Hand-over after the visit to the underwater service company

They survey and repair intakes, moorings and wrecks, and build their own field equipment. They want a one-person crewed mini submersible, free-swimming, with the pilot at surface pressure. They will build two a year.

What they need:
- Working depth 600 m, in sea water. Their classification society's rules for crewed craft apply, with a witnessed pressure test.
- The pilot sees ahead, above and to both sides without turning the craft, and steers with both hands free for the work.
- Pilots with gear weigh 75 to 100 kg. The craft hangs neutral and level for each of them, set on deck before the dive.
- It picks up and places 20 kg (weight in water) 500 mm ahead of the bow.
- It holds position against one knot from ahead.
- Their charging and test gear is for 240 V DC. The supply carries 4.5 kW with everything running, and lasts a six-hour dive at a mean of 1.5 kW.
- Breathing air for the dive and 72 hours after it.
- With all power gone, the pilot alone can bring himself to the surface, even if the outer structure is caught in lines or wreckage.

What it must fit:
- Deck cradle: 2.9 m long, 1.6 m wide, 1.7 m high.
- Crane: 2.0 t in air, without the pilot. Take a dynamic factor of 2. The lift is an adjustable spreader with four plumb legs, ending in shackles with 28 mm pins.
- They fill and test their own gas cylinders, 50 cubic feet each and 175 mm across, and want to keep using them.

Batteries and thrusters are serviced on deck between dives, with hand tools.

**Design reasoning**

Depth sets the cabin, and the cabin sets nearly everything else. At 600 m the sea presses with 600 × 1,025 × 9.81 = 6.03 MPa.

**A dry room that can leave its frame**

A sphere carries pressure best, but one that takes a seated pilot with his legs out needs about 1.4 m inside. It would displace some 1.6 t alone and fill most of the 1.6 m width. A cylinder 1 m across carries twice the stress of a sphere, so it needs twice the wall. I take a sphere of 1,000 mm outside for the body and a 610 mm tube with a round nose for the legs. In S355 plate the sphere's wall is 12 mm: 6.03 × 500 / 24 = 126 MPa. The tube's is 15 mm: 6.03 × 305 / 15 = 123 MPa. The openings are the hard part. A ring 60 mm deep carries the leg opening and a 40 mm seat the hatch. I estimate 170 MPa in those joints and collapse near 1,100 m, both still to be proven.

For the view, a window in the hull and a separate hatch would mean two large openings. I put an acrylic dome on the hatch itself, 660 mm outside and 50 mm thick. Its mean stress is 6.03 × 330² / (330² − 280²) = 21.5 MPa. Sea pressure closes the joint, so two hooked dogs only have to squeeze the O-ring. The hatch weighs about 70 kg, and two torsion springs of 145 N m carry most of that. Hatch and legs lean forward by 16 degrees, which turns the dome toward the work.

A drop weight alone doesn't help a craft that is caught, so the cabin must come off. One shaft through the hull bottom turns a bar under the keel. At 35 degrees of handle the weight falls; at 70 the cabin is free. A plunger and a gate pin keep those two steps apart. The sea pushes the shaft inward with 6.03 × π × 15² = 4.3 kN, which a collar takes on a bronze washer. Gas, soft tanks and the two canted thrusters belong to the cabin. Batteries, main thrusters and arm stay below. Five upright plugs part at 60 N each, 300 N in all.

**Weight that must come to nothing**

Twenty 12 V, 50 Ah lead batteries give 240 V and 12 kWh. Lithium would be lighter and save foam, but 340 kg of batteries low in two pods gives stability. The pods are 360 × 15 mm aluminium tube: 6.03 × 180 / 15 = 72 MPa. Lead cells give off hydrogen, so each pod has a recombiner, a relief valve and a purge plug.

Syntactic foam makes up the missing lift. A pumped hard tank would trim under way, but it is another pressure vessel. Instead I bolt on steel plates of 240 × 125 × 25 mm, 5.1 kg each in the sea. Five are fitted for a 90 kg pilot, with room for five more. Two soft tanks of 22 litres raise the craft at the surface.

Four equal thrusters move it: two aft, and two under the shoulders canted at 45 degrees for lift and side force. Each motor gives 6 N m at 1,200 rpm, 0.75 kW, straight to the propeller; a gearbox would add wear and more oil to keep. The housings are full of oil at sea pressure, so the shaft seal sees almost no difference. Two 6002 bearings locate the shaft and a 6001 floats on a wave washer. Two rocking pedals with Hall sensors steer, which leaves the hands free.

**Twenty kilograms at arm's length**

An electric gearmotor in each arm joint would need its own sealed housing. I use hydraulic cylinders of 32 mm bore and 16 mm rod, fed by one pump; shut valves hold the load. At 100 bar they push with 8.0 kN and pull with 6.0 kN.
- Shoulder: the load at 0.89 m needs 175 N m and the arm itself about 60. The shortest lever is 51 mm, which gives 300 N m.
- Elbow: about 130 N m is needed at full stretch. Pushing on 26 mm gives 207.
- Swing: with the craft tilted by 15 degrees, (175 + 60) × sin 15° = 61 N m is needed. The shortest lever, 39 mm, gives 230.
- Wrist: an orbital motor gives 40 N m. A 20 kg load held 100 mm off the axis needs 20.
- Jaw: a pull of 3.8 kN gives 60 N m a finger, about 330 N at the tip.
- Camera tilt: about 5.4 kg at 182 mm is 10 N m in air, against the bought unit's 14.

Swing bearing and cylinder anchor share one 25 mm bed, so the cylinder's force stays in metal and the foam platform carries nothing.

**Making two a year**

Little here pays for hard tooling. Hull halves are pressed and noses spun. Frames, lugs and arm plates are flat profiles cut from plate, with remaining holes drilled in jigs. Seal faces are cut after welding, because welding moves them. Tanks and bow cover are 5 mm ABS formed over plugs, which asks for 3 degrees of draft and round edges. Foam is routed or sawn. The eight propellers a year are investment cast, since their blades twist. The dome is slumped from cast sheet, annealed, machined at its flange and lapped.

The 240 V circuit stays outside the cabin. Converters in a can aft send 24 V through a bolted plate in the hull. A 24 V, 20 Ah battery inside takes over if that fails.

I weld the chassis first, then add low floats, pods, drive can, thrusters and arm. The finished hull is lowered on and its release set with peel shims. Pedals, panels and seat go in through the hatch opening, and hatch and dome close it. For service, eight screws free a pod lid, two more free the battery tray, and it slides out aft; two screws free a thruster from its cradle.

**What each target gets**

The shifted foam, hand valve, collar, line guards and larger batteries asked for below aren't in the model that follows. All five hold up its release for building. The spare soda lime and thinner trim plates aren't drawn either, but they are loose kit and hold up nothing.

- 600 m and class rules: to be tested. The hull sizes are first sizes and need the society's calculation and a chamber test.
- View and free hands: the hands are free, since the feet steer. The head sits under the dome, but sight lines over its rim and headroom must still be drawn for the shortest and tallest pilots, and the seat height set to suit.
- Pilots of 75 to 100 kg: neutral on paper to within half a plate, 2.6 kg, with three plates added or two removed. Thinner plates must close that gap, and level has to be worked out for each split between bow and stern. To be tested afloat.
- 20 kg at 500 mm ahead: to be tested. The joint torques suffice, and the tips reach about 600 mm. But the canted thrusters that must hold the load up sit 1.45 m behind it, and 196 × 1.45 = 284 N m tips the craft about 15 degrees bow down. If the pilot can't work at that angle, ballast must shift aft. The teeth alone would be marginal on smooth things: 2 × 330 × 0.3 = 198 N against 196. So each jaw ends in two toes that reach 14 mm under the load, at some cost in picking up small things. With the jaws wide open, at 28 degrees, half the load presses on a jaw's toes with 98 / cos 28° = 111 N. That is at most 46 mm inside the pin, and opens the jaw with 5 N m against its 60. That holds for a hand that hangs plumb. With the tips 500 mm ahead it leans forward in the craft by 36 degrees or more, and part of the load lies across the jaws. The pilot then turns the wrist until one jaw lies beneath, which loads that jaw with at most 196 × 0.17 = 33 N m, again against 60. A smooth load that lies flat, where the tips can't get under it, needs a handle or a strop.
- One knot: drag is about ½ × 1,025 × 0.51² × 1.5 = 200 N. I estimate 350 N from each main thruster. To be tested.
- 240 V and 4.5 kW: met. That is 4,500 / 240 = 18.8 A, and the fuses carry 50. Short peaks reach 49 A, which leaves next to nothing, so the drives' current limits must come down.
- Six hours: not shown. It takes 9 kWh out of 12, but at this rate and near freezing lead cells give only about three quarters of their rating, which leaves no reserve. Batteries of more capacity are needed. To be tested with cold batteries.
- Air for 78 hours: to be tested. Oxygen lasts about 94 hours at 30 l/h. The two scrubbers are rated for 36 hours each, but at that rate the pilot gives off some 25 l/h of carbon dioxide, and a charge of about 4 kg of soda lime takes up about 600 l: 24 hours. So two spare charges go along in sealed bags lashed to the upper back stays: 4 × 24 = 96. Soda lime tires sooner in the cold, and the pilot has little room to refill a scrubber, so both have to be tried over the full time.
- Escape without power: missed. The released cabin rises steeply bow down, and the blow valves of its tanks need current from the reserve battery. A 100 kg pilot would then fall toward his feet with up to 981 N, so a lap belt and a chest belt hold him; the screws of the seat back's four stays hold the belts. Foam must move from the cabin's stern to its bow, with chassis foam moved aft to keep the whole craft level; how much has to be worked out. A hand valve in the cabin must let air past the blow valves, which costs more openings in the hull; where they and their hoses go has to be worked out too. Lines caught on the cabin's own thrusters, tanks or hatch guard would still hold it, so those parts need line guards or releases of their own.
- Size: met. 2.48 m long, or 2.57 over the battery leads; 1.45 m wide; 1.54 m high over the beacon.
- Mass: met on paper at a declared 1,814 kg of the crane's 2,000, to be confirmed by weighing. The parts add up to about 1,700 kg by estimate, and the foam is sized for that. With a 100 kg pilot three trim plates are left, so growth beyond 15 kg needs more foam. The collar, hand valve, line guards, larger batteries and spare soda lime count toward that.
- Crane: strength not fully shown. With the pilot aboard and the soft tanks full, 1,960 kg, each fore eye carries 7.2 kN, and the 87 × 40 mm neck beside the hull bends with 7,210 × 285 / 50,900 = 40 MPa, or 81 at factor 2. Between the rails the lever grows to 475 mm; the web there and its welds must be calculated before release. The 32 mm eyes take the shackles.
- Their cylinders and deck service: met. The clamps take four cylinders of 175 mm, but the two for oxygen must be cleaned for it, and a loaded battery tray weighs over 170 kg and needs a trolley to slide onto.

Other weak spots are mine to own. The arm's long pins reach 275 MPa when the relief valves blow, and annealed 316 yields at about 205, so they are turned from strain-hardened bar of at least 350. The arm has no position sensors. The camera can strike a lamp or the bow cover at some angles, so the controller limits it to the clear ones, which are found on deck by driving it slowly. Afloat, the waterline lies above the hatch sill, so the hatch opens on deck only. A pilot in trouble would flood the cabin by leaving it, so an inflatable collar on the cabin, also filled by a hand valve, must lift the sill clear of the waves; its volume, and the air it takes, have to be worked out.

design.py (build123d, millimetres) builds the pieces and their assembly, and ends with product, the parts list, where each made piece names the folder of its shop programs. Its other words: bodies: what moves as one, the first standing still; joins: how the copies of a body hold; joints: a tree, each at 0 in the pose drawn; stops: copies that meet at the end of a range; loops: pins that close a linkage; followers: pushed along until they touch; springs: their two ends; cables: drawn only; order: each copy with the way it comes from, and how far; show: about six seconds of the product at work; carries: the load of its use; yearly: how many are made in a year; spec: the ratings, loads, sizes and flows of such a product; drives: what moves each axis; tools: tool points with their payload. Part 1 of 7:

FILE: design.py
"""A one-person submersible for 600 m. The bow points to -y, port is +x, the skids stand on z = 0."""

import math
from contextlib import contextmanager

from build123d import *


def sin(degrees):
    return math.sin(math.radians(degrees))


def cos(degrees):
    return math.cos(math.radians(degrees))


def tan(degrees):
    return math.tan(math.radians(degrees))


def polar(radius, degrees, centre=(0, 0)):
    return (centre[0] + radius * cos(degrees), centre[1] + radius * sin(degrees))


def circle_of(count, radius, first=0):
    return [polar(radius, first + 360 * k / count) for k in range(count)]


def corners(x, y):
    return [(x, y), (-x, y), (-x, -y), (x, -y)]


def shifted(points, by):
    return [(x + by[0], y + by[1]) for x, y in points]


def mirrored(points):
    return [(side * x, y) for x, y in points for side in SIDES]


def chord(radius, offset):
    """Half the chord that lies so far from a circle's centre."""
    return math.sqrt(radius**2 - offset**2)


def at(point, z, x=None):
    return Location(Plane(origin=point, z_dir=z, x_dir=x))


def on(z, points):
    """Mouths of holes, or seats of screws, on a face that looks up."""
    return [Pos(x, y, z) for x, y in points]


def under(z, points):
    """The same on a face that looks down."""
    return [Pos(x, y, z) * Rot(180, 0, 0) for x, y in points]


def within(frame, places):
    return [frame * place for place in places]


X, Y, Z = Vector(1, 0, 0), Vector(0, 1, 0), Vector(0, 0, 1)
SIDES = (1, -1)  # port, starboard
ACROSS = Rot(90, 0, 0)  # stands a plate across the craft: its x to port, its y up
ALONG = Location(Plane.YZ)  # stands a plate fore and aft: its x aft, its y up
OVER = Rot(180, 0, 0)
PITCH = {3: 0.5, 4: 0.7, 5: 0.8, 6: 1.0, 8: 1.25, 10: 1.5, 16: 1.5, 20: 1.5}  # M16 and M20 are fine, for connectors and valves
CLEAR = {3: 3.4, 4: 4.5, 5: 5.5, 6: 6.6, 8: 9, 10: 11}
WELD_GAP, RUN, TIGHT, SPLIT = 0.1, 0.05, 0.06, 2  # play in a welded seat and in a running fit, grip of a press fit, half a clamp's gap
SNUG = 0.005  # off the radius of a bearing's seat, K7
BUSH_SHRINK = 0.06  # a bush is bored so much over size, as pressing it in closes it by 0.04
PORT_THREAD, POWER_THREAD = 16, 20

# ---- Pressure hull: a sphere, a leg tube and a nose; hatch and tube lean forward together
HULL_Z, HULL_R, TILT = 660, 500, 16
HULL_WALL, LEG_WALL = 12, 15
HULL_IN = HULL_R - HULL_WALL
HULL = Pos(0, 0, HULL_Z) * Rot(TILT, 0, 0)
UPPER = HULL  # the girth weld keeps far from the hatch, and ends square on the leg ring
LOWER, GIRTH_GAP = UPPER * OVER, 0.16
LEG_R, LEG_START, LEG_END = 305, 421, 720
NOSE_WALL, LEG_RING_IN, LEG_RING_L, LEG_LAND = 10, 255, 60, 396  # the land: the flat on the sphere that the leg ring bears on
LEG_SPIGOT = (chord(HULL_IN, LEG_LAND) - WELD_GAP, LEG_LAND - LEG_START + LEG_RING_L)
SEAT_R, OPENING_R, SEAT_Z, SEAT_T, SEAT_CHAMFER = 352, 280, 395, 40, 4
FACING_IN, FACING_T = 290, 3
SEAT_FOOT = SEAT_Z - FACING_T - SEAT_T
SEAT_LAND = 360  # the flat on the sphere that the hatch seat bears on
SEAT_SPIGOT = (chord(HULL_IN, SEAT_LAND) - WELD_GAP, SEAT_LAND - SEAT_FOOT)
BOSS_D, BOSS_L = 40, 30
VALVE_PORTS = [HULL * Rot(0, 0, turn) * Rot(51, 0, 0) for turn in (-44, -31, 44)]  # their welds keep 40 from each other and from the hatch seat's
OXYGEN_PORTS = [HULL * Rot(0, 0, side * 118) * Rot(82, 0, 0) for side in SIDES]  # at the pilot's elbows
PENETRATOR = Pos(0, 0, HULL_Z) * Rot(-47, 0, 0) * Pos(0, 0, HULL_R + 12)
PEN_R, PEN_BORE_R, PEN_BOSS_L, PEN_T, PEN_SPIGOT = 90, 62, 45, 22, 12
PEN_SCREWS, PEN_PORTS = circle_of(6, 77), [*[polar(38, turn) for turn in (30, 90, 150, 210, 330, 270)], (0, 0)]
FOOT_X, FOOT_T, FOOT_HALF = 114, 15, 250
HORN_HALF, HORN_TIP, HORN_ROOT, HORN_L, HORN_PLAY = 40, 18, 20, 125, 2
SPINE_X, SPINE_T, SPINE_EYE, SPINE_WAYS = 150, 15, (470, 1105), [(420, 1070), (510, 500)]
GAS_D, GAS_L, GAS_Y, GAS_Z, GAS_PITCH = 175, 480, 630, 390, 200  # 50 cubic foot cylinders
GAS_ZS = [GAS_Z + k * GAS_PITCH for k in range(4)]
GAS_SCREWS = [GAS_Z + (k - 0.5) * GAS_PITCH for k in range(5)]
GAS_BAR, GAS_LOW, GAS_HIGH = GAS_D / 2 + 16, GAS_SCREWS[0] - 12, GAS_SCREWS[-1] + 14
GAS_STEP = 50  # the lowest screw of a gas clamp sits in a step, 57 from the drive can

# ---- Hatch
HATCH_R, HATCH_IN, HATCH_T, RETAINER_T, RETAINER_BORE_R, LIP_R, LIP_T = 352, 278, 48, 40, 338.5, 328.5, 10
HATCH_TOP = SEAT_Z + HATCH_T
SEAL_R, SEAL_CORD, SEAL_GROOVE, SEAL_DROP = 318, 6, (5.5, 8, 5), 8.5  # a dovetail: mouth, bottom, depth
DOME_R, DOME_Z = 330, 432
DOME_WALL, DOME_FLANGE, GASKET_T, LIP_GASKET_T = 50, (337, 26), 2, 3
GASKET_TOP = HATCH_TOP + 0.85 * GASKET_T
DOME_FOOT, RETAINER_TOP = GASKET_TOP - DOME_Z, HATCH_TOP + RETAINER_T
RETAINER_SCREW_R = 345.5
RETAINER_SCREWS = circle_of(12, RETAINER_SCREW_R, 15)
GUARD_R, GUARD_Z, GUARD_TOP, GUARD_D, GUARD_WALL, HUB = 375, 435, 835, 32, 2.5, 35
GUARD_BEND, GUARD_FOOT = GUARD_R - HUB / 2, 6
GUARD_CLAMPS = [Rot(0, 0, turn) for turn in (-62, -118, 62, 118)]
CLAMP_W, CLAMP_T, CLAMP_SCREWS = 80, 4, [(chord(RETAINER_SCREW_R, 26), side * 26) for side in SIDES]
HINGE_Y, HINGE_Z, HINGE_D, HINGE_OPEN = 425, 399, 25, 105
LEAF_HALF, LEAF_T, LEAF_TAIL, STOP_D = 28, 40, 62, 25
HINGE = HULL * Pos(0, HINGE_Y, HINGE_Z)
HINGE_STOP = HINGE * Rot(-HINGE_OPEN, 0, 0) * Pos(0, LEAF_TAIL - 10, -(LEAF_T + STOP_D) / 2)
COIL_R, COIL_WIRE, ARBOR_R, COIL_LEG, SPINE_HUB_R = 39, 12.7, 31, 72, 52
LEAF_REBATE = (64, 17)  # it clears the hatch seat: from the hinge, and deep
LATCH_R, LATCH_PIN_D, LATCH_LIFT, LATCH_LUG = 55, 8, 9, (40, 20, 49)  # the lug: wide, thick, and its end from the hinge
LATCH_LUG_X, LATCH_LUG_Z = SPINE_T / 2 - SPINE_X + 1, SEAT_Z + 1
LATCH = HINGE * Rot(-HINGE_OPEN, 0, 0) * at((-SPINE_X - SPINE_T / 2, -LATCH_R, LATCH_LUG_Z - HINGE_Z - LATCH_PIN_D / 2 - 0.3), -X, Z)
DOG_Z, DOG_D, DOG_FLATS, DOG_R, DOG_T, DOG_THROW = 413, 18, 14, 256, 10, 45
DOG_HUB, DOG_HOOK, DOG_HOOK_TURN, DOG_RAMP, DOG_GRIP = 33, 14, 22, 1.5, (140, 24, 45)  # the grip: its length, and its two edges from the shaft
DOG_HEAD, DOG_SEAT_R, DOG_WASHER_T, DOG_SEALS, DOG_KEY = (26, 9), 347, 1.5, (325, 337), 8
DOG_RECESS = (38, 32, 5.5)  # wide, high, corner
KEEPER_D, KEEPER_L, KEEPER_DROP, KEEPER_FROM = 16, 50, 42, DOG_R - 2
DETENT_R, DETENT_L, DETENT_BALL, DETENT_HOLE, DETENT_TURN, DOG_STOP_TURN, DOG_STOP_L = 24, 19, 6, 5, 90 - DOG_THROW / 2, 200, 32


def dog_frames(level):
    """Each dog's z runs outward along its shaft from the hatch's axis, and its y up; level: the height on that axis that they are measured from."""
    return [Rot(0, 0, turn) * at((0, 0, DOG_Z - level), X, Y) for turn in (-40, -140)]


DOGS = within(HULL, dog_frames(0))

# ---- Shoulder tanks and bow cover
TANK = Pos(0, 0, HULL_Z) * Rot(6, 0, 0)
TANK_X, TANK_ARC, TANK_IN, TANK_FRONT, TANK_BACK, TANK_CORNER = 580, 900, 300, -295, 410, 60
TANK_TOP, TANK_SEAM, TANK_ROUND, SKIN, DRAFT, STAND_OFF, GLUE_LINE = 360, 300, 14, 5, 3, 8, 0.16
TANK_FLOOR = Rot(7, 0, 0) * Pos(0, 0, 124) * OVER  # its z points down, and its y forward
SCOOP, SCOOP_R = (362, -348, 183), 110
TANK_SCREW_R, TANK_SCREW_SPREAD, TANK_LUG_TURNS, FLOOD_D = 533, 22, (14, -42), 25
TANK_SCREWS = [(TANK_SCREW_R, side * TANK_SCREW_SPREAD) for side in SIDES]
LUG_T, NUT_D, INSERT_D, NUT_FLANGE = 8, 11, 21, 1.5
TANK_FACE, TANK_REAR = Pos(0, TANK_FRONT, TANK_SEAM) * Rot(90 - DRAFT, 0, 0), Pos(0, TANK_BACK, TANK_SEAM) * Rot(DRAFT - 90, 0, 0)
BLOW_PORT, FLOOD_PORT = TANK_FLOOR * Pos(520, -130), TANK_FLOOR * Pos(490, 215)  # as on the port tank
LID_PORTS = {"Tank plug": TANK_FACE * Pos(340, 25), "Vent valve": TANK_REAR * Pos(370, -28), "Pinger": TANK_REAR * Pos(420, -28),
             "Compass": Pos(425, -215, TANK_TOP), **dict.fromkeys(("Antenna", "Transducer"), Pos(334, 372, TANK_TOP))}
LID_FITTINGS = {1: ("Tank plug", "Vent valve", "Pinger", "Transducer"), -1: ("Tank plug", "Vent valve", "Compass", "Antenna")}
SLING, SLING_W, SLING_T, SLING_FLAT, POCKET_T = TANK * Pos(378, -200, TANK_TOP), 100, 9, 50, 3
COVER_BACK, COVER_SLOPE, COVER_NOSE_R, COVER_HEM, COVER_ROUND = 378, 6, 356, 50, 11
COVER_LIP, COVER_LIP_R, COVER_ARCH, COVER_ARCH_R = 1012, 500, 134, 290  # the lip's reach ahead and its radius in plan; the crown and radius of the arch in it
CORE_R, CORE_ENDS, CORE_SKIRT = 311, (-405, -745), 75
COVER_SCREW_X, COVER_SCREW_YS = 332, (-480, -610)
POT_D, POT_L = 16, 40  # the holes for the inserts that are potted into foam

# ---- Chassis
RAIL_X, RAIL_W, RAIL_H, RAIL_WALL, RAIL_FRONT, RAIL_BACK, RAIL_RAKE, SHOE_T = 160, 60, 140, 8, -1050, 965, 40, 12
RAIL_TOP, RAIL_IN = SHOE_T + RAIL_H, RAIL_X - RAIL_W / 2
SHOE_W, SHOE_SCREWS = 50, [(0, y) for y in (-930, -320, 290, 900)]
SADDLE_T, SADDLE_YS, SADDLE_WAIST, YOKE_W, EAR, EAR_L = 20, (-300, 500), 235, 14, 191, 65
WEB_T, WEB_HALF, WEB_ROOT, WEB_CORNER, WEB_DIP = 40, 450, 8, 10, 5  # the fore saddle between its ears: thickness, half width, radii of its steps and inside corners, dip under the leg tube
HOSE_WAY, HOSE_WAY_R = (215, 190), 22
FORE_EYE, AFT_EYE, EYE_R, EYE_HOLE, EYE_TONGUE = (635, 630), (1050, 130), 38, 32, 100  # the four legs of the lifting bridle hang plumb from a spreader
KEEL_T, KEEL_TOP, KEEL_HALF, WEIGHT_T = 20, 142, 260, 60
GUIDE_D, GUIDES = 16, [(0, side * 220) for side in SIDES]
KEEL_WINDOW = (72, 185)  # half its width and length
RELEASE_D, RELEASE_BOSS_D, RELEASE_BOSS_Z, RELEASE_BOSS_L = 30, 100, 146, 90
COLLAR_R, COLLAR_T, RELEASE_WASHER_T, RELEASE_SLEEVE_L, RELEASE_PLAY, WEIGHT_PLAY = 23, 10, 3, 48, 0.1, 5
WEIGHT_FREE, CABIN_FREE = 35, 70  # turns of the release handle
BAR_L, BAR_W, BAR_T, BAR_TURN = 216, 48, 20, 90 - CABIN_FREE
POST_D, POST_R, POST_RAMP, POST_SHIM, POST_RECESS = 36, 62, (4, 2), 3, 14
POST_L = WEIGHT_T + WEIGHT_PLAY - POST_SHIM - 2 * RELEASE_PLAY
POSTS = circle_of(2, POST_R, BAR_TURN + WEIGHT_FREE / 2)
HANDLE_L, HANDLE_W, HANDLE_T, HANDLE_FLATS, HANDLE_TURN, LOCK_R = 260, 32, 15, 24, 270 - WEIGHT_FREE, 232
BAR_TOP, HANDLE_Z = KEEL_TOP - KEEL_T - WEIGHT_PLAY - WEIGHT_T, RELEASE_BOSS_Z + RELEASE_BOSS_L + RELEASE_SLEEVE_L + RELEASE_PLAY
COLLAR_Z, SHAFT_TOP = RELEASE_BOSS_Z - RELEASE_WASHER_T - COLLAR_T, HANDLE_Z + HANDLE_T - 1
QUADRANT_R, QUADRANT_HALF, QUADRANT_TOP, HANDLE_STOP_D, GATE_D, GATE_LIFT = 255, 165, HANDLE_Z - 1, 10, 16, 40
HANDLE_STOPS = [polar(side * (HANDLE_W + HANDLE_STOP_D) / 2, turn + 90, polar(220, turn)) for side, turn in ((-1, HANDLE_TURN), (1, HANDLE_TURN + CABIN_FREE))]
GATE = ((HANDLE_W + GATE_D) / 2, -195)
BREAKAWAYS, BREAKAWAY_T, BREAKAWAY_W = [(x, SADDLE_YS[1]) for x in range(-80, 81, 40)], 12, 40  # upright plugs, which the rising cabin pulls out
BOBBIN_D, BOBBIN_H, BOBBIN_X, PILOT_D, PILOT_X, PILOT_LEAD, PILOT_CONE = 25, 25, 150, 15, 118, 60, 20
BOBBINS, PILOTS = mirrored([(BOBBIN_X, SADDLE_YS[1])]), mirrored([(PILOT_X, SADDLE_YS[1])])
SOCKET_Z, SOCKET_R, SOCKET_L, PULL_Z = SADDLE_WAIST + BOBBIN_H + BREAKAWAY_T, 13, 60, 385
AFT_DECK_T, AFT_DECK_HALF, AFT_DECK_FRONT = 12, 255, 530
AFT_DECK_TOP = RAIL_TOP + AFT_DECK_T
PUMP_Y, PUMP_SCREWS = 620, corners(95, 66)

# ---- Battery pods
POD_X, POD_Y, POD_Z, POD_R = 520, -550, 215, 180
POD_L, POD_WALL, POD_FLANGE_R, POD_FLANGE_T, POD_LID_T = 1530, 15, 205, 19, 40
POD_IN, POD_PORT = POD_R - POD_WALL, 125
POD_SCREWS, POD_SEAL_R, POD_GROOVE = circle_of(8, 193, 22.5), 176, (5, 3.2)
PODS = [at((side * POD_X, POD_Y, POD_Z), Y, -X) for side in SIDES]
CELL, CELLS = (229, 208, 138), 10  # 12 V, 50 Ah
TRAY_Y, TRAY_T, TRAY_HALF, TRAY_L, STRAP_T, STRAP_W, STRAP_FOOT = -108, 4, 121, 1504, 4, 60, 40
PAD, PAD_FITTED, LINER, LINER_FITTED = (STRAP_W, 180, 25), 17, (30, CELLS * CELL[2], 8), 5.5  # sponge rubber takes up the batteries' tolerance and swelling
RUNNER_D, RUNNER_WALL = 25, 2
STRAP_HALF, STRAP_H, TRAY_MIDDLE = CELLS * CELL[2] / 2 + PAD_FITTED, CELL[1] + LINER_FITTED, POD_L + POD_FLANGE_T - 2 - TRAY_L / 2
STRAP_SCREW, BREAKER, RECOMBINER, BREAKER_AT = STRAP_HALF + 26, (110, 50, 42), (110, 50, 30), 560

FLOAT_GAP, FLOAT_HOLE, FLOAT_WASHER = 3, 12, (28, 3)
CHIN_L, BOW_L, QUARTER_L, WEB_FRONT = 240, 460, 450, SADDLE_YS[0] + SADDLE_T / 2 - WEB_T
BILGE_IN, BILGE_OUT, BILGE_BOTTOM, BILGE_STEP, CHIN_OUT = RAIL_X + RAIL_W / 2 + 2, 505, SHOE_T + 2, (268, RAIL_TOP - 2), 420
BILGE_RODS, RAIL_FLOAT = [(225, 85), (320, 50)], (-1000, 790)
FLANK, FLANK_AT, FLANK_POTS = (620, 256, 180, 74, 96), (HULL_R + 8, 529), [(100, -45), (100, 45), (37, 0)]  # length, height, thickness, corner chamfer and edge radius
STERN, STERN_AT, STERN_POTS = (573, 390, 235, 114, 170), (330, 915), [(80, -85), (80, 85), (140, 0)]
FLANK_WAY, FLANK_WAY_D, SADDLE_ANODE, SPINE_ANODE = (482, 448), 36, (378, 450), (485, 930)
KEEL_FLOAT, KEEL_FLOAT_SCREWS, KEEL_FLOAT_RECESS = (-1080, WEB_FRONT - FLOAT_GAP), shifted(corners(80, 35), (0, -980)), 21
TAIL_FLOAT, TAIL_FLOAT_SCREWS = (KEEL_HALF + 5, 862), shifted(corners(55, 70), (0, PUMP_Y))
CABIN_FLOAT, CABIN_FLOAT_Z, CABIN_FLOAT_T, CABIN_RECESS = (620, 550), 835, 110, (36, 60)
CABIN_CORNER, CABIN_CAP_T, CABIN_CAP_EDGE = 150, 235, 210
CABIN_RODS = [(side * SPINE_X, z + 25) for side in SIDES for z in GAS_SCREWS[2:4]]

# ---- Trim: a plate weighs 5 kg in the sea and each stack takes five, which sets the craft neutral and level for 65 to 114 kg of pilot and gear
TRIM, TRIM_STUD_X, TRIM_STUD_L = (240, 125, 25), 105, 150
TRIM_STACKS = {(0, -1160): 3, (0, 930): 2}
TRIM_STUDS = [[(x + side * TRIM_STUD_X, y) for side in SIDES] for x, y in TRIM_STACKS]

# ---- Drive can
CAN_R, CAN_WALL, CAN_L, CAN_CAP_T, CAN_SPIGOT, CAN_Y, CAN_Z = 110, 12, 340, 20, 15, 855, 285
CAN_SEAT_R = 100
CAN = at((0, CAN_Y, CAN_Z), X, Y)
CAN_SCREWS, CAN_PORTS = circle_of(4, (CAN_R + CAN_SEAT_R) / 2, 45), [polar(70, turn) for turn in range(20, 161, 35)]
CAN_THREADS = [POWER_THREAD, *[PORT_THREAD] * 3, POWER_THREAD]
CAN_FOOT_SCREWS, CAN_FOOT_T, CAN_FOOT_X = [(side * 40, -60) for side in SIDES], 5, 228
RACK_T, RACK_W, RACK_SCREWS = 5, 150, [(side * 25, -32) for side in SIDES]
DRIVE, CONVERTER, FUSES, CONTACTOR = (110, 56, 32), (100, 62, 22), (100, 56, 26), (70, 36, 32)
DRIVE_ZS, CONVERTER_ZS, FUSES_Z, CONTACTOR_Z = (-105, -40, 25, 90), (-85, 66), -7.5, 122

# ---- Thrusters: z runs from the back of the housing toward the propeller
MOTOR_R, MOTOR_L, STATOR_R, STATOR_Z, STATOR_L, ROTOR_R, ROTOR_SEAT = 51, 130, 40, 52, 60, 22, 18
TAIL_BEARING_Z, HEAD_BEARING_Z, SHAFT_SEAL_Z, CONE_FLANGE, CONE_END, SHAFT_END, DRIVE_PIN_Z = 36, 122, 164, 10, 178, 212, 186
END_FLOAT, WAVE_R = 1.5, 13.7  # the head bearings locate the shaft; the tail bearing slides on a wave washer
SHAFT_CLIP, BORE_CLIP = (14.3, 1, 1.1), (33.7, 1.2, 1.3)  # DIN 471 15 and DIN 472 32: groove diameter, clip thickness, groove width
HEAD_BEARING_END = HEAD_BEARING_Z + 18
CAP_FLANGE, CAP_L, CHAMBER_R, PLUG_Z, PLUG_FLAT = 12, 45, 38, 17, 49.5
MOTOR_SCREWS, FILL_PORT = circle_of(4, 45.5, 45), at((MOTOR_R, 0, PLUG_Z), X)
HUB_Z, HUB_END, HUB_R, PROP_BORE, PROP_R, PROP_PITCH, BLADE_TURNS = 180, SHAFT_END + 1, 23, 15, 108, 180, (0, 120, 240)
BLADE = [(17, 32, 10), (39, 45, 8.5), (61, 57, 7), (83, 60, 5), (PROP_R - 3, 38, 3.5)]  # radius, chord, thickness
BLADE_EDGE, HUB_WASHER, HUB_SEAT = 2, (22, 2), (25, 0.5)
NOZZLE_Z, NOZZLE_L, NOZZLE_R, NOZZLE_IN, NOZZLE_LIP, NOZZLE_MOUTH, NOZZLE_TAIL = 150, 100, 126, 111, 9, (4, 7), 4
SPIDER_Z, SPIDER_T, SPIDER_R, SPIDER_BORE, SPIDER_WALL, SPIDER_ARM, NOZZLE_HUB_T = MOTOR_L + CONE_FLANGE, 30, 56, 76.5, 4, 10, 8
NOZZLE_SCREWS = [Rot(0, 0, turn) * at((NOZZLE_R, 0, NOZZLE_Z + 14), X) for turn in range(0, 360, 90)]
CRADLE_Z, CRADLE_H, CRADLE_T, CRADLE_HALF, CRADLE_SCREW, CRADLE_EAR = 75, 68, 30, 76, 68, 16
CRADLE_BOLT, CRADLE_FLOOR = 28, 11
MAIN_X, MAIN_Z, CANT, VERTRAN = 490, 580, 45, (452, -445, 690)
MOUNTS = [at((side * MAIN_X, SADDLE_YS[1], MAIN_Z), Y, side * Z) for side in SIDES]
MOUNTS += [at((side * VERTRAN[0], *VERTRAN[1:]), (side * sin(CANT), 0, -cos(CANT)), (cos(CANT), 0, side * sin(CANT))) for side in SIDES]
WING_T = 15
WING_Y = VERTRAN[1] + CRADLE_H + WING_T / 2

# ---- Bow platform
BOW_Y, BOW_R, BOW_BACK, BOW_T, BOW_EDGE, DECK_T, DECK_R = -885, 510, -820, 70, 6, 12, 488
DECK_TOP = RAIL_TOP + DECK_T
BOW_TOP, NOSE_Y = DECK_TOP + BOW_T, -LEG_END * cos(TILT)
BUMPER_R, BUMPER_D, BUMPER_WALL, BUMPER_ARC = 474, 40, 3, 190
SPACER_D, SHELF_SPACER_D, SPACER_BORE = 22, 30, 10
BOW_COUNTERBORE, BOW_SCREWS = (20, 12), [polar(425, turn, (0, BOW_Y)) for turn in (232, 270, 302)]

# ---- Arm: x along its reach from the swing axis, z from the floor
SWING, HEADING = (345, -1105), 220
ARM = Pos(*SWING, 0) * Rot(0, 0, HEADING)
SHOULDER, ELBOW, WRIST_AT, WRIST_LEAN = (0, 328), (130, 728), (280, 525), 17
LIFT_BASE, LIFT_ROD, FOLD_BASE, FOLD_ROD = (-68, 358), (-50, 648), (50, 413), polar(78, -56, ELBOW)
ARM_SPACERS, ARM_UNIONS = [(14, 515), (30, 630)], [(-76, 618), (-68, 580)]
PLATE_T, INNER_HALF, OUTER_HALF = 10, 36, 48
PIN_D, PIN_HEAD, PIN_HEAD_T, BUSH_D, SLEEVE_D = 20, 36, 4, 25, 28
RAM_BORE, RAM_D, RAM_ROD, RAM_EYE, RAM_EYE_W = 32, 42, 16, 17, 20
RAM_LENGTHS = {"swing": (273, 119), "shoulder": (268, 106), "elbow": (266, 132)}  # shut length and stroke, which are the stops of each joint
SWING_BASE, LEVER_R, LEVER_TURN, SWING_Z = (25, -1185), 75, 16, 258
SWING_LEVER = polar(LEVER_R, LEVER_TURN)
LEVER = Pos(*SWING_LEVER) * Rot(0, 0, LEVER_TURN)  # x away from the swing axis
LEVER_HALF, LEVER_BRIDGE, LEVER_GAP, LEVER_HEAD, LEVER_KEEPER = 16, (20, 40), RAM_EYE_W + 2, 28, LEVER * Pos(-26, 0)  # the fork's lower jaw and its bridge
TURRET_Z, TURRET_T, TURRET_SCREWS = SWING_Z + RAM_EYE_W / 2 + 1, 15, circle_of(4, 19, 45)
TURRET_TOP, TURRET_PILOT = TURRET_Z + TURRET_T, 16
PIVOT_R, PIVOT_FLANGE_R, PIVOT_FLANGE_T, PIVOT_BOTTOM = 36, 56, 8, 132
SWING_D, SWING_HUB_R, SWING_BUSH, SWING_WASHER_T = 40, 28, (48, 40, 2), 5  # the bush: outside, length, flange
PIVOT_TOP = BOW_TOP + PIVOT_FLANGE_T
PIVOT_SCREWS = circle_of(4, 48, 0)
ANCHOR_R, ANCHOR_BACK, ANCHOR_DOWEL, ANCHOR_WASHER, ANCHOR_SHOULDER = 35, 42, (-30, 0), (50, 3), 70
ANCHOR_SCREWS = [(x, side * y) for x, y in ((-26, 18), (3, 25)) for side in SIDES]
BED_T, BED_R, BED_HALF, BED_WELL, BED_SCREWS = 25, 64, 42, 32, [(SWING_BASE[0] + 55, SWING_BASE[1] + side * 26) for side in SIDES]  # let into the platform
CHEST, CHEST_L, CHEST_W, CHEST_H, CHEST_WALL, CHEST_CUT, LID_T, CHEST_GASKET_T = (-94, -1189), 146, 112, 88, 14, 34, 10, 1
MANIFOLD_H, COIL_D, COIL_L, VALVES = 58, 32, 82, [(-40, -22), (0, -22), (40, -22), (-12, 20), (30, 20)]  # the coils hang in the oil of the chest
CHEST_SCREWS = [(66, 0), (-10, 49), (-32, -49)]
CHEST_POSTS, CHEST_POST, CHEST_GUARD_T = [(-36, 49), (63, 46), (63, -46), (-63, -46)], (14, 30), 6
LID_SCREWS = [*CHEST_POSTS, (0, -49), (-66, 10), (13.5, 49)]
CHEST_CORNER = at((CHEST_CUT / 2 - CHEST_L / 2, CHEST_W / 2 - CHEST_CUT / 2, 24), (-1, 1, 0))
CHEST_SOCKET, CHEST_PORTS = at((-CHEST_L / 2, VALVES[0][1], 75), -X), [at((x, CHEST_W / 2, z), Y, X) for z in (11, 29, 47) for x in (51, 26, 1, -24)]
WRIST_IN_ARM = Pos(WRIST_AT[0], 0, WRIST_AT[1]) * Rot(0, -WRIST_LEAN, 0)
WRIST = ARM * WRIST_IN_ARM
BLOCK_HALF, BLOCK_T, KNEE, KNEE_SLOPE, SHIELD_T, SHIELD_L, FORE_BAR = 48, 30, 113, 57, 4, 166, 20
KNEE_FRAME = Pos(BLOCK_HALF, KNEE) * Rot(0, 0, 180 - KNEE_SLOPE)
FORE_BARS, BLOCK_SIDE_SCREWS, BLOCK_FRONT_SCREWS = (35, 132), (-24, 24), (-17, 17)
RING_R, RING_T, RING_SCREWS, ORBIT_SCREWS = 58, 42, corners(38, 26), circle_of(3, 22.5)
SPINDLE_R, SPINDLE_FLANGE_R, SPINDLE_FLANGE_T, SPINDLE_L, CARTRIDGE_R, CARTRIDGE_Z = 28, 35, 10, 46, 16, (-13, -58)
WRIST_PIN, WRIST_PIN_D, WRIST_PIN_FLOAT = at((0, 0, -SPINDLE_FLANGE_T / 2), X), 6, 1
ORBIT_PILOT = (31.6, 4)  # of an OMM orbital motor
GALLERY_SEALS, CARTRIDGE_SEALS, GALLERIES = (-15, -26, -37), (-16, -26, -37), (-20.5, -31.5)  # oil reaches the jaw cylinder through the wrist ring
GALLERY_PORT, RELIEF_DEPTH, RELIEF_W, RELIEF_FLANK = 2.5, 0.5, 3, 20  # each port opens into a relief, so that the seals pass it untouched
JAW_PORTS = [Rot(0, 0, turn) * at((RING_R, 0, z), X) for turn, z in zip((255, 235), GALLERIES)]
PALM_HALF, PALM_BASE, PALM_GAP, PALM_SCREWS = 52, 16, 28, corners(15, 15)
FINGER_Y, FINGER_Z, FINGER_TIP, FINGER_T, JAW_STROKE, CROSS_PIN = 32, -88, -270, 10, 16, 8
JAW_PLATE_T, JAW_ROOT, FINGER_SCREWS, CROSS_PIN_L = 12, -126, [(26, -143), (21, -192), (19, -226)], 55
FINGER_LAYERS = (11.5, 11.5 - FINGER_T - 2 * JAW_PLATE_T)
FINGER_TOE = [(22, FINGER_TIP, 10), (0, FINGER_TIP), (-14, FINGER_TIP + 8, 3), (-14, FINGER_TIP + 13), (0, FINGER_TIP + 13)]
JAW_PLATE_END = (28, FINGER_TIP + 14, 6)  # the toes of the other jaw pass below it

# ---- Camera column, sonar and lamps
SHELF_Z, SHELF_T = 302, 10
SHELF_TOP = SHELF_Z + SHELF_T
COLUMN, COLUMN_R, COLUMN_WALL, COLUMN_TOP, COLUMN_SCREWS = (-392, -1000), 45, 5, 438, circle_of(4, 26, 45)
SHELF_SCREWS = [(-310, -928), (-272, -1105), (-412, -1078)]
PAN_R, PAN_L, PAN_BANDS, TILT_R, TILT_Z, TILT_ENDS = 50, 180, (48, 146), 40, 668, (-68, 112)
TILT_SEAM, TILT_FILLER, SONAR_SEAMS = 96, at((-36, 2 - TILT_R, 0), -Y), (15, 25, 66)
YOKE_T, YOKE_TOP, CAMERA_Z, CAMERA_X, CAMERA_R, CAMERA_FRONT, HOOD_R, HOOD_L = 6, 60, 182, 4, 72, 110, 94, 46
ROTATOR_SCREWS, CAMERA_SCREWS = circle_of(4, 18, 45), [(CAMERA_X, side * 25) for side in SIDES]
SONAR, SONAR_R, SONAR_STAND, SONAR_L, SONAR_CAP = (-326, -1078), 39, 52, 114, 50
SWIVEL, SWIVEL_R, SWIVEL_T = at((-461, -1080, 388), -Y, X), 35, 20  # its z points ahead from the face of the lug
SPOTTER_AT, SPOTTER_R, SPOTTER_RING = (-56, 10), 25, 34
SPOTTER = SWIVEL * Pos(*SPOTTER_AT, 45)
BOOM_D, BOOM_WALL, BOOM_BEND, BOOM_FOOT_SCREWS = 30, 3, 90, circle_of(3, 36, 180)
BOOMS = {"port": dict(foot=(325, -915, BOW_TOP + SHELF_T), turn=3, rise=400, bend=68, reach=160),
         "starboard": dict(foot=(-440, -925, SHELF_TOP), turn=180, rise=172, bend=52, reach=108)}
LAMP_R, LAMP_HALF, LAMP_BANDS, LAMP_BAR = 42, 100, (-60, 25), (36, 150, 8)
REFLECTOR_R, REFLECTOR_DEPTH, REFLECTOR_BASE_R, REFLECTOR_T, REFLECTOR_SCREWS = 92, 72, 42, 1.5, circle_of(3, 33, 90)

# ---- Cabin outfit
BEARER_T, BEARER_Y, BEARER_TOP, SEAT_HALF, SEAT_SHEET, SEAT_SCREW_X = 12, 140, 360, 190, 4, 155
SEAT_FRONT, SEAT_REAR = -170, 160
BACK_Y, BACK_Z, BACK_L, BACK_FLANGE = 154, 385, 470, 40  # upright, which puts the pilot's head under the dome
STAY_X, STAY_RISE, STAY_W = 168, 170, 20
BELT_W, BELT_T, BELT_HALF, BELT_RISE = 45, 2, 156, 41  # drawn buckled round the back cushion
STAYS, STAY_R = shifted(corners(STAY_X, STAY_RISE), (0, HULL_Z)), math.hypot(STAY_X, STAY_RISE)
CONSOLE_T, CONSOLE_X, CONSOLE_H, CONSOLE_OUT, CONSOLE_HALF = 3, 200, 300, 400, 160
PANEL_HOLES, PANEL_D, SCRUBBER_R, SCRUBBER_Z = [(290, side * 115) for side in SIDES], 22.3, 72, 170
SCRUBBER_SCREWS, OXYGEN_X, SWITCHBOARD, SWITCHBOARD_X = (-90, 90), 332, (130, 52, 45), 236
OXYGEN_SCREWS = [(OXYGEN_X - side * 45, 0) for side in SIDES]
BACK = at((0, BACK_Y, BACK_Z), Y, -X)
BACK_UNITS = {"Controller": ((-85, 330), (130, 100, 60)), "Reserve battery": ((-55, 130), (170, 136, 130)), "Telephone": ((100, 205), (100, 80, 45)), "Diode module": ((95, 70), (100, 56, 26))}
BOARD, BOARD_AT, BOARD_HOLES, BOARD_RISE = (140, 100, 1.6), (100, 330), corners(65, 45), 8
PEDAL_FLOOR, PEDAL_BEARERS, PEDAL_SCREW_X, PEDAL_BASE_T, PEDAL_BASE_HALF = -200, (-520, -620), 120, 5, 160
RAMP_Y, RAMP_L, RAMP_RISE, PEDAL_X, PEDAL_AT = -655, 262, 35, 90, 138
RAMP = HULL * Pos(0, RAMP_Y, PEDAL_FLOOR) * Rot(-RAMP_RISE, 0, 0) * Pos(0, -PEDAL_AT, PEDAL_BASE_T)
PEDAL_T, PEDAL_HALF, PEDAL_L, PEDAL_SKIRT, PEDAL_TOP, PEDAL_ROCK, PEDAL_PIN, PEDAL_SPRING_Y = 4, 45, 110, 12, 20, 15, 10, 80
PEDAL_PIVOT = PEDAL_L * sin(PEDAL_ROCK) + PEDAL_SKIRT * cos(PEDAL_ROCK)
FORK_HALF, FORK_L, THRUST_T, TWIST_PIN_R, SENSOR_Y, SENSOR = PEDAL_HALF - PEDAL_T - 0.5, 30, 2.8, 20, -50, (24, 16, 38)
PIVOT_SHOULDER = 12
MAGNET_D, MAGNET_T, MAGNET_GAP, MAGNET_DROP, HOLDER_W, HOLDER_L = 15, 5, 6, 25, 20, 33  # the sensor reads 35 to 90 mT
HOLDER_Y, HOLDER_SCREWS = SENSOR_Y + SENSOR[1] / 2 + MAGNET_GAP + MAGNET_T + HOLDER_W / 2, [(side * 5, 0) for side in SIDES]
PEDAL_SPRING = (36, 2.5, PEDAL_PIVOT + PEDAL_TOP - PEDAL_T)  # outside, wire, fitted length
PEDAL_SPRING_FREE, PEDAL_SPRING_COILS, SPRING_SEAT_H = 80, 4.5, 8


# ---- Sketches and features that many pieces use
def outline(*points):
    """A face in XY through (x, y) or (x, y, corner radius)."""
    face = Face(Wire.make_polygon([(p[0], p[1], 0) for p in points]))
    face = face if face.normal_at().Z > 0 else Face(Wire.make_polygon([(p[0], p[1], 0) for p in points[::-1]]))
    for x, y, radius in (p for p in points if len(p) == 3):
        face = face.fillet_2d(radius, [face.vertices().sort_by_distance((x, y, 0))[0]])
    return face


def both_sides(*points):
    """An outline from its right half."""
    return outline(*points, *[(-p[0], *p[1:]) for p in points[::-1] if p[0]])


def section(*points):
    """Half a turned piece, through (radius, z)."""
    return Plane.XZ * outline(*points)


def disc(radius, centre=(0, 0)):
    return Face(Wire.make_circle(radius, Plane((*centre, 0))))


def shell_section(radius, wall, foot=0):
    """Half a spherical cap about the origin, cut off flat at z = foot."""
    return Plane.XZ * ((disc(radius) - disc(radius - wall)) & outline((0, foot), (2 * radius, foot), (2 * radius, 2 * radius), (0, 2 * radius))).face()


def folded(line, thickness):
    """The section of a bent sheet: line is its underside, through sharp corners; the inside radius is 1.5 thicknesses."""
    ways = [(Vector(*b) - Vector(*a)).normalized() for a, b in zip(line, line[1:])]
    lower, upper = [], []
    for point, a, b in zip(line, ways[:1] + ways, ways + ways[-1:]):
        top, turn = Vector(*point) + Z.cross(a + b) * (thickness / (1 + a.dot(b))), a.cross(b).Z
        radii = [(), ()] if abs(turn) < 1e-6 else [(2.5 * thickness,), (1.5 * thickness,)][:: 1 if turn > 0 else -1]
        lower.append((*point, *radii[0]))
        upper.append((top.X, top.Y, *radii[1]))
    return Plane.XZ * outline(*lower, *upper[::-1])


def channel(line, wall):
    """The section of an extruded channel: line is its outside."""
    (left, tip), (_, back), (right, _), _ = line
    across, deep = math.copysign(wall, right - left), math.copysign(wall, tip - back)
    return Plane.XZ * outline(*line, (right - across, tip), (right - across, back + deep), (left + across, back + deep), (left + across, tip))


def groove(radius, z, cord, width):
    """Points of an O-ring groove in a turned outline that rises in z."""
    return [(radius, z - width / 2), (radius - 0.77 * cord, z - width / 2), (radius - 0.77 * cord, z + width / 2), (radius, z + width / 2)]


def seam(radius, z):
    """The same for the joint between a housing and its cap."""
    return [(radius, z - 1), (radius - 1.5, z), (radius, z + 1)]


def rod(diameter, place, length):
    """A round bar that runs down from a place."""
    return Solid.make_cylinder(diameter / 2, length, Plane((0, 0, -length))).moved(place)


def holes(diameter, mouths, depth):
    add([rod(diameter, mouth * Pos(0, 0, 1), depth + 1) for mouth in mouths], mode=Mode.SUBTRACT)


def tapped(size, mouths, depth):
    """Blind threads, drilled three pitches deeper."""
    holes(size, mouths, depth)
    holes(round(size - PITCH[size] + 0.01, 1), mouths, depth + 3 * PITCH[size])


def countersunk(size, mouths, depth):
    holes(CLEAR[size], mouths, depth)
    add([Solid.make_cone(0, 1.14 * size, 1.14 * size, Plane((0, 0, -1.14 * size))).moved(mouth) for mouth in mouths], mode=Mode.SUBTRACT)


def gored(part, axis=Axis.Z, count=12):
    """Lays each large, doubly curved face out in gores about an axis."""
    knives = [Plane(Plane(axis.position, z_dir=axis.direction).location * Rot(0, 0, 360 * k / count) * ACROSS) for k in range(count // 2)]
    gores = [face for face in part.faces() if face.geom_type in (GeomType.SPHERE, GeomType.TORUS) and face.area > 2e4]
    plain = [face for face in part.faces() if face not in gores]
    for knife in knives:
        gores = [strip for gore in gores for strip in gore.split(knife, Keep.ALL)]
    return Part([Solid(Shell(plain + gores))])


def ears(size):
    """The two screw holes of a bought box."""
    return [(side * (size[0] / 2 + 7), 0) for side in SIDES]


def in_wrist(point):
    """A point of the arm's plane, as the forearm's plates see it."""
    place = (WRIST_IN_ARM.inverse() * Pos(point[0], 0, point[1])).position
    return (place.X, place.Z)


# At 600 m the plain sphere carries 126 MPa and its joints with leg ring and hatch seat about 170, half the yield stress; it would collapse at about 1100 m
LEG = HULL * ACROSS  # z runs from the sphere's centre toward the nose
UPPER_OPENINGS = [(2 * PEN_R, PENETRATOR), *[(BOSS_D, port) for port in VALVE_PORTS + OXYGEN_PORTS]]
LOWER_OPENINGS = [(RELEASE_BOSS_D, Pos(0, 0, HULL_Z) * OVER)]


def openings(frame, wanted):
    """Each opening's diameter and direction, in a shell's own coordinates."""
    return [(d + 2 * WELD_GAP, Plane(frame.inverse() * place).z_dir) for d, place in wanted]


def hull_shell(frame, wanted, height=HULL_R + 1):
    with BuildPart() as p:
        with BuildSketch():
            Circle(HULL_R)
            Circle(HULL_IN, mode=Mode.SUBTRACT)
            split(bisect_by=Plane.XZ, keep=Keep.BOTTOM)
        revolve(axis=Axis.X)
        split(bisect_by=Plane.XY.offset(GIRTH_GAP / 2))
        split(bisect_by=Plane.XY.offset(height), keep=Keep.BOTTOM)
        split(bisect_by=Plane(frame.inverse() * LEG).offset(LEG_LAND), keep=Keep.BOTTOM)
        for d, way in openings(frame, wanted):
            holes(d, [at(way * HULL_R, way)], HULL_R / 2)
    return gored(p.part, Axis.X, 24)


def make_upper_shell():
    return hull_shell(UPPER, UPPER_OPENINGS, SEAT_LAND)


def make_lower_shell():
    return hull_shell(LOWER, LOWER_OPENINGS)


def tube(radius, wall, length):
    with BuildPart() as p:
        with BuildSketch():
            Circle(radius)
            Circle(radius - wall, mode=Mode.SUBTRACT)
        extrude(amount=length)
    return p.part


def head(radius, wall):
    with BuildPart() as p:
        revolve(shell_section(radius, wall), Axis.Z)
    return gored(p.part)


def make_leg_tube():
    return tube(LEG_R, LEG_WALL, LEG_END - LEG_START)


def make_leg_ring():
    """It reaches far into the sphere, so that the 360 kN with which that squeezes the opening at 600 m pass through its centre."""
    r, depth = LEG_SPIGOT
    with BuildPart() as p:
        revolve(section((LEG_RING_IN, 0), (r, 0), (r, depth), (LEG_R, depth), (LEG_R, LEG_RING_L), (LEG_RING_IN, LEG_RING_L)), Axis.Z)
    return p.part


def make_nose():
    return head(LEG_R, NOSE_WALL)


def make_hatch_seat():
    """Of the hull's own steel. The two holes in its bore take the keepers of the dogs."""
    r, depth = SEAT_SPIGOT
    with BuildPart() as p:
        revolve(section((OPENING_R, 0), (r, 0), (r, depth), (SEAT_R, depth), (SEAT_R, SEAT_T), (OPENING_R + SEAT_CHAMFER, SEAT_T), (OPENING_R, SEAT_T - SEAT_CHAMFER)), Axis.Z)
        holes(KEEPER_D, [dog * Pos(0, -KEEPER_DROP, KEEPER_FROM) * OVER for dog in dog_frames(SEAT_FOOT)], KEEPER_L)
    return p.part


def make_seat_facing():
    """The stainless face for the hatch seal; it is welded on along both edges, and faced last of all."""
    return tube(SEAT_R - 2, SEAT_R - 2 - FACING_IN, FACING_T)


def make_port_boss():
    with BuildPart() as p:
        revolve(section((0, -BOSS_L), (BOSS_D / 2 - 1, -BOSS_L), (BOSS_D / 2, 1 - BOSS_L), (BOSS_D / 2, -1), (BOSS_D / 2 - 1, 0), (0, 0)), Axis.Z)
        holes(PORT_THREAD, [Pos()], BOSS_L)
    return p.part


def make_penetrator_seat():
    with BuildPart() as p:
        revolve(section((PEN_BORE_R, -PEN_BOSS_L), (PEN_R - 15, -PEN_BOSS_L), (PEN_R - 15, 8 - PEN_BOSS_L), (PEN_R, 8 - PEN_BOSS_L), (PEN_R, -1), (PEN_R - 1, 0), (PEN_BORE_R + 1, 0), (PEN_BORE_R, -2)), Axis.Z)
        tapped(8, on(0, PEN_SCREWS), 16)
    return p.part


def make_penetrator_plate():
    spigot = PEN_BORE_R - RUN
    with BuildPart() as p:
        revolve(section((0, -PEN_SPIGOT), (spigot - 1, -PEN_SPIGOT), (spigot, 1 - PEN_SPIGOT), *groove(spigot, -PEN_SPIGOT / 2, 3, 4), (spigot, 0),
                        (PEN_R - 2, 0), (PEN_R - 2, PEN_T - 1), (PEN_R - 3, PEN_T), (0, PEN_T)), Axis.Z)
        holes(CLEAR[8], on(PEN_T, PEN_SCREWS), PEN_T)
        holes(PORT_THREAD, on(PEN_T, PEN_PORTS), PEN_T + PEN_SPIGOT)
    return p.part


def make_hull_foot():
    """Its horn stays in the keel until the release bar is through, and is tapered so that the rising cabin may pitch."""
    with BuildPart() as p:
        with BuildSketch():
            add(both_sides((HORN_TIP, KEEL_TOP - HORN_L, 12), (HORN_HALF, KEEL_TOP - HORN_ROOT), (HORN_HALF, KEEL_TOP), (FOOT_HALF, KEEL_TOP, 5), (FOOT_HALF, 340)))
            add(disc(chord(HULL_R, FOOT_X - FOOT_T / 2), (0, HULL_Z)), mode=Mode.SUBTRACT)
        extrude(amount=FOOT_T / 2, both=True)
    return p.part


def side_view(place):
    return (place.position.Y, place.position.Z)


def make_spine():
    """Hinge lug, cradle of the gas cylinders, and eye for towing the released cabin."""
    hinge = side_view(HINGE)
    with BuildPart() as p:
        with BuildSketch():
            add(outline((430, 480), (530, GAS_LOW, 20), (GAS_Y - SPLIT, GAS_LOW), (GAS_Y - SPLIT, GAS_HIGH), (560, GAS_HIGH), (500, 1160, 40), (hinge[0], hinge[1] + 10), (250, 1135, 15), (228, 1070)))
            add([disc(SPINE_HUB_R, hinge), disc(12.5, side_view(LATCH))])
            add(disc(chord(HULL_R, SPINE_X - SPINE_T / 2), (0, HULL_Z)), mode=Mode.SUBTRACT)
            add([disc(GAS_D / 2, (GAS_Y, z)) for z in GAS_ZS] + [disc(22, SPINE_EYE)] + [disc(15, way) for way in SPINE_WAYS], mode=Mode.SUBTRACT)
        extrude(amount=SPINE_T / 2, both=True)
        holes(HINGE_D, on(SPINE_T / 2, [hinge]), SPINE_T)
        holes(STOP_D + 2 * WELD_GAP, on(SPINE_T / 2, [side_view(HINGE_STOP)]), SPINE_T)
        holes(8, on(SPINE_T / 2, [SPINE_ANODE]), SPINE_T)
        holes(PORT_THREAD, on(SPINE_T / 2, [side_view(LATCH)]), SPINE_T)
        tapped(8, [at((GAS_Y - SPLIT, z, 0), X) for z in GAS_SCREWS], 18)
    return p.part

def make_gas_clamp():
    """With its screws loose it slides aft off the cylinders, and lifts out."""
    with BuildPart() as p:
        with BuildSketch():
            add(outline((SPLIT, GAS_LOW), (GAS_STEP, GAS_LOW), (GAS_STEP, GAS_SCREWS[0] + 10, 3), (GAS_BAR, GAS_SCREWS[0] + 25, 20), (GAS_BAR, GAS_HIGH, 3), (SPLIT, GAS_HIGH)))
            add([disc(GAS_D / 2, (0, z)) for z in GAS_ZS], mode=Mode.SUBTRACT)
        extrude(amount=SPINE_T / 2, both=True)
        holes(CLEAR[8], [at((GAS_BAR, z, 0), X) for z in GAS_SCREWS], GAS_BAR)
        tapped(8, [at((GAS_BAR, z, 0), X) for _, z in CABIN_RODS[:2]], 18)
    return p.part


def make_hinge_stop():
    with BuildPart() as p:
        Cylinder(STOP_D / 2, 2 * SPINE_X + SPINE_T + 12)
    return p.part


def make_tank_lug():
    half = TANK_SCREW_SPREAD + 19
    with BuildPart() as p:
        with BuildSketch():
            add(outline((HULL_IN - 20, -half), (TANK_SCREW_R + 19, -half, 16), (TANK_SCREW_R + 19, half, 16), (HULL_IN - 20, half)))
            Circle(chord(HULL_R, TANK_FLOOR.position.length - NUT_FLANGE - LUG_T), mode=Mode.SUBTRACT)
        extrude(amount=LUG_T)
        holes(CLEAR[8], on(LUG_T, TANK_SCREWS), LUG_T)
    return p.part


def make_cover_lug():
    root = chord(LEG_R, COVER_HEM - NUT_FLANGE - LUG_T) - COVER_SCREW_X
    with BuildPart() as p:
        extrude(outline((root, -22), (16, -22, 12), (16, 22, 12), (root, 22)), LUG_T)
        holes(CLEAR[8], [Pos(0, 0, LUG_T)], LUG_T)
    return p.part


WING_ROOT = chord(HULL_R, WING_Y)
WING_BEVEL = -WING_Y / WING_ROOT * WING_T / 2  # the aft half of the root is bevelled to lie on the sphere


def thruster_wing(side):
    centre = (VERTRAN[0], VERTRAN[2])
    foot = [polar(CRADLE_SCREW, CANT + turn, centre) for turn in (0, 180)]
    with BuildPart() as p:
        with BuildSketch():
            add(outline((280, 732), (372, 732, 15), (*polar(28, 180, foot[1]), 8), (*polar(28, 270, foot[1]), 8), (*polar(28, 0, foot[0]), 8), (*polar(28, 90, foot[0]), 8), (255, 815)))
            add(disc(WING_ROOT, (0, HULL_Z)), mode=Mode.SUBTRACT)
        extrude(amount=WING_T / 2, both=True)
        with Locations((0, HULL_Z)):
            Cone(WING_ROOT + 2 * side * WING_BEVEL, WING_ROOT - 2 * side * WING_BEVEL, 2 * WING_T, rotation=(0, 0, 180), mode=Mode.SUBTRACT)
        holes(8, on(WING_T / 2, [polar(CRADLE_BOLT, CANT + turn, centre) for turn in (0, 180)]), WING_T)
    return p.part


def make_port_wing():
    return thruster_wing(1)


def make_starboard_wing():
    return thruster_wing(-1)


def bearer(radius, top, screw_x, window):
    """A floor that is welded into a round shell, with two threads in its upper edge."""
    with BuildPart() as p:
        with BuildSketch():
            Circle(radius)
            add(both_sides((chord(radius, top - 8), top), (chord(radius, top - 8), -radius - 1)), mode=Mode.INTERSECT)
            add(both_sides((window[0], top - 35, 15), (window[0], top - 35 - window[1], 15)), mode=Mode.SUBTRACT)
        extrude(amount=BEARER_T / 2, both=True)
        tapped(6, [at((side * screw_x, top, 0), Y) for side in SIDES], 15)
    return p.part


def make_seat_bearer():
    """The release handle swings in its window; the pedal leads pass through the two holes."""
    with BuildPart() as p:
        add(bearer(chord(HULL_IN, BEARER_Y + BEARER_T / 2) - WELD_GAP, BEARER_TOP - HULL_Z, SEAT_SCREW_X, (130, 100)))
        holes(20, on(BEARER_T / 2, [(side * 175, 315 - HULL_Z) for side in SIDES]), BEARER_T)
    return p.part


def make_pedal_bearer():
    return bearer(LEG_R - LEG_WALL - WELD_GAP, PEDAL_FLOOR, PEDAL_SCREW_X, (40, 32))


def make_back_stay():
    """It stands square on the sphere's wall and is welded to it; the seat back is screwed to its end."""
    with BuildPart() as p:
        with BuildSketch():
            Circle(chord(HULL_IN, BEARER_T / 2) - WELD_GAP)
            with Locations((BACK_Y, STAY_R)):
                Rectangle(HULL_R, STAY_W, align=(Align.MIN, Align.CENTER), mode=Mode.INTERSECT)
        extrude(amount=BEARER_T / 2, both=True)
        tapped(6, [at((BACK_Y, STAY_R, 0), -X)], 18)
    return p.part


def handed(place, side):
    """A place on the port side, or its like to starboard."""
    plane = Plane(place)
    point, way = [Vector(side * v.X, v.Y, v.Z) for v in (plane.origin, plane.z_dir)]
    return at(point, way, X)


def tank_lugs(side):
    return [TANK_FLOOR * Rot(0, 0, 90 - side * (90 - turn)) for turn in TANK_LUG_TURNS]


def tank_nuts(side):
    return [lug * seat for lug in tank_lugs(side) for seat in on(0, TANK_SCREWS)]


def tank_plan(inset, neck):
    with BuildSketch() as plan:
        add(outline((TANK_IN - 60, TANK_FRONT + inset), (TANK_X + 1, TANK_FRONT + inset), (TANK_X + 1, TANK_BACK - inset), (TANK_IN + inset, TANK_BACK - inset), (TANK_IN + inset, 0)))
        add(disc(TANK_ARC - inset, (TANK_X - TANK_ARC, (TANK_FRONT + TANK_BACK) / 2)), mode=Mode.INTERSECT)
        fillet([vertex for vertex in plan.vertices() if TANK_IN + 30 < vertex.X < TANK_X - 30], TANK_CORNER - inset)
        if neck:
            Circle(chord(HULL_R + STAND_OFF, TANK_SEAM) + inset, mode=Mode.SUBTRACT)
            fillet([vertex for vertex in plan.vertices() if vertex.X < TANK_IN + 30], TANK_ROUND + 4 - inset)
    return plan.face()


def lid_body(inset, beyond=0):
    """beyond: how far it runs on past the seam."""
    with BuildPart() as p:
        extrude(Pos(0, 0, TANK_SEAM - beyond) * tank_plan(inset - beyond * tan(DRAFT), True), TANK_TOP - inset - TANK_SEAM + beyond, taper=DRAFT)
        fillet(p.edges().group_by(Axis.Z)[-1], TANK_ROUND - inset)
    return p.part


def scoop(radius):
    touch, foot = polar(radius, DRAFT), -SCOOP[2]
    with BuildPart() as p:
        with BuildSketch(Plane.XZ):
            with BuildLine():
                Polyline((0, radius), (0, foot), (touch[0] + (touch[1] - foot) * tan(DRAFT), foot), touch)
                RadiusArc(touch, (0, radius), -radius)
            make_face()
        revolve(axis=Axis.Z)
    return p.part


def tub_body(inset, beyond=0):
    """It lies round the sphere, and its front is scooped over the thruster."""
    rim = TANK_SEAM + 2 * TANK_ROUND
    with BuildPart() as p:
        extrude(Pos(0, 0, -rim) * tank_plan(inset - (rim - TANK_SEAM) * tan(DRAFT), False), rim, taper=DRAFT)
        mirror(about=Plane.XY, mode=Mode.REPLACE)
        split(bisect_by=Plane(TANK_FLOOR).offset(-inset), keep=Keep.BOTTOM)
        Sphere(HULL_R + STAND_OFF + inset, rotation=(0, 0, 180), mode=Mode.SUBTRACT)
        add(scoop(SCOOP_R + inset).moved(Pos(SCOOP) * Rot(0, 0, -90)), mode=Mode.SUBTRACT)
        fillet([edge for edge in p.edges() if edge.bounding_box().min.Z < TANK_SEAM and not smooth(p.part, edge)], TANK_ROUND - inset)
        split(bisect_by=Plane.XY.offset(TANK_SEAM - GLUE_LINE + beyond), keep=Keep.BOTTOM)
    return p.part


def smooth(part, edge):
    normals = [face.normal_at(edge @ 0.5) for face in part.faces() if edge in face.edges()]
    return normals[0].get_angle(normals[-1]) < 1


def tank_tub(side):
    """With its lid it holds 22 litres of soft ballast. It floods through the forward hole below, its lowest point, and vents from the top of its aft end."""
    with BuildPart() as p:
        add(tub_body(0))
        add(tub_body(SKIN, 1), mode=Mode.SUBTRACT)
        holes(NUT_D, tank_nuts(1), SKIN + 1)
        holes(INSERT_D, [BLOW_PORT], SKIN + 1)
        holes(FLOOD_D, [FLOOD_PORT], SKIN + 1)
    return p.part if side > 0 else mirror(p.part, Plane.YZ)


def tank_lid(side):
    with BuildPart() as p:
        add(lid_body(0))
        add(lid_body(SKIN, 1), mode=Mode.SUBTRACT)
        holes(INSERT_D, [LID_PORTS[name] for name in LID_FITTINGS[side]], SKIN + 1)
    return p.part if side > 0 else mirror(p.part, Plane.YZ)


def make_port_tank():
    return tank_tub(1)


def make_starboard_tank():
    return tank_tub(-1)


def make_port_tank_lid():
    return tank_lid(1)


def make_starboard_tank_lid():
    return tank_lid(-1)


COVER_SCREWS = [(side * COVER_SCREW_X, y) for side in SIDES for y in COVER_SCREW_YS]


def cover_radius(y, inset=SKIN):
    """Of its cone, about the leg tube."""
    return (COVER_NOSE_R - inset) / cos(COVER_SLOPE) + (y + LEG_END) * tan(COVER_SLOPE)


def cover_body(inset, beyond=0):
    """A cone that runs into a ball round the nose, cut off in front by the lip. beyond: how far it runs on past its hem and its back edge."""
    radius, back, hem = COVER_NOSE_R - inset, beyond - COVER_BACK, COVER_HEM - beyond
    touch, tip = polar(radius, -COVER_SLOPE, (0, -LEG_END)), (0, -LEG_END - radius)
    with BuildPart() as p:
        with BuildSketch() as half:
            with BuildLine():
                Polyline(tip, (0, back), (cover_radius(back, inset), back), touch)
                RadiusArc(touch, tip, radius)
            make_face()
        revolve(half.face().rotate(Axis.Y, 90), Axis.Y)
        with Locations((0, COVER_LIP_R - COVER_LIP, 0)):
            Cone(COVER_LIP_R - inset, COVER_LIP_R - inset - HULL_R * tan(DRAFT), HULL_R, align=(Align.CENTER, Align.CENTER, Align.MIN), mode=Mode.INTERSECT)
        fillet([edge for edge in p.edges() if edge.geom_type == GeomType.BSPLINE and edge.bounding_box().max.Z > COVER_HEM], COVER_ROUND - inset)
        split(bisect_by=Plane.XY.offset(hem))
    return p.part


def make_bow_cover():
    with BuildPart() as p:
        add(cover_body(0))
        add(cover_body(SKIN, 1), mode=Mode.SUBTRACT)
        holes(2 * COVER_ARCH_R, [at((0, -COVER_LIP, COVER_ARCH - COVER_ARCH_R), -Y)], COVER_LIP - LEG_END)
    return gored(p.part, Axis.Y)


def core_plan():
    return both_sides(*[(chord(cover_radius(y), CORE_SKIRT), y) for y in CORE_ENDS])
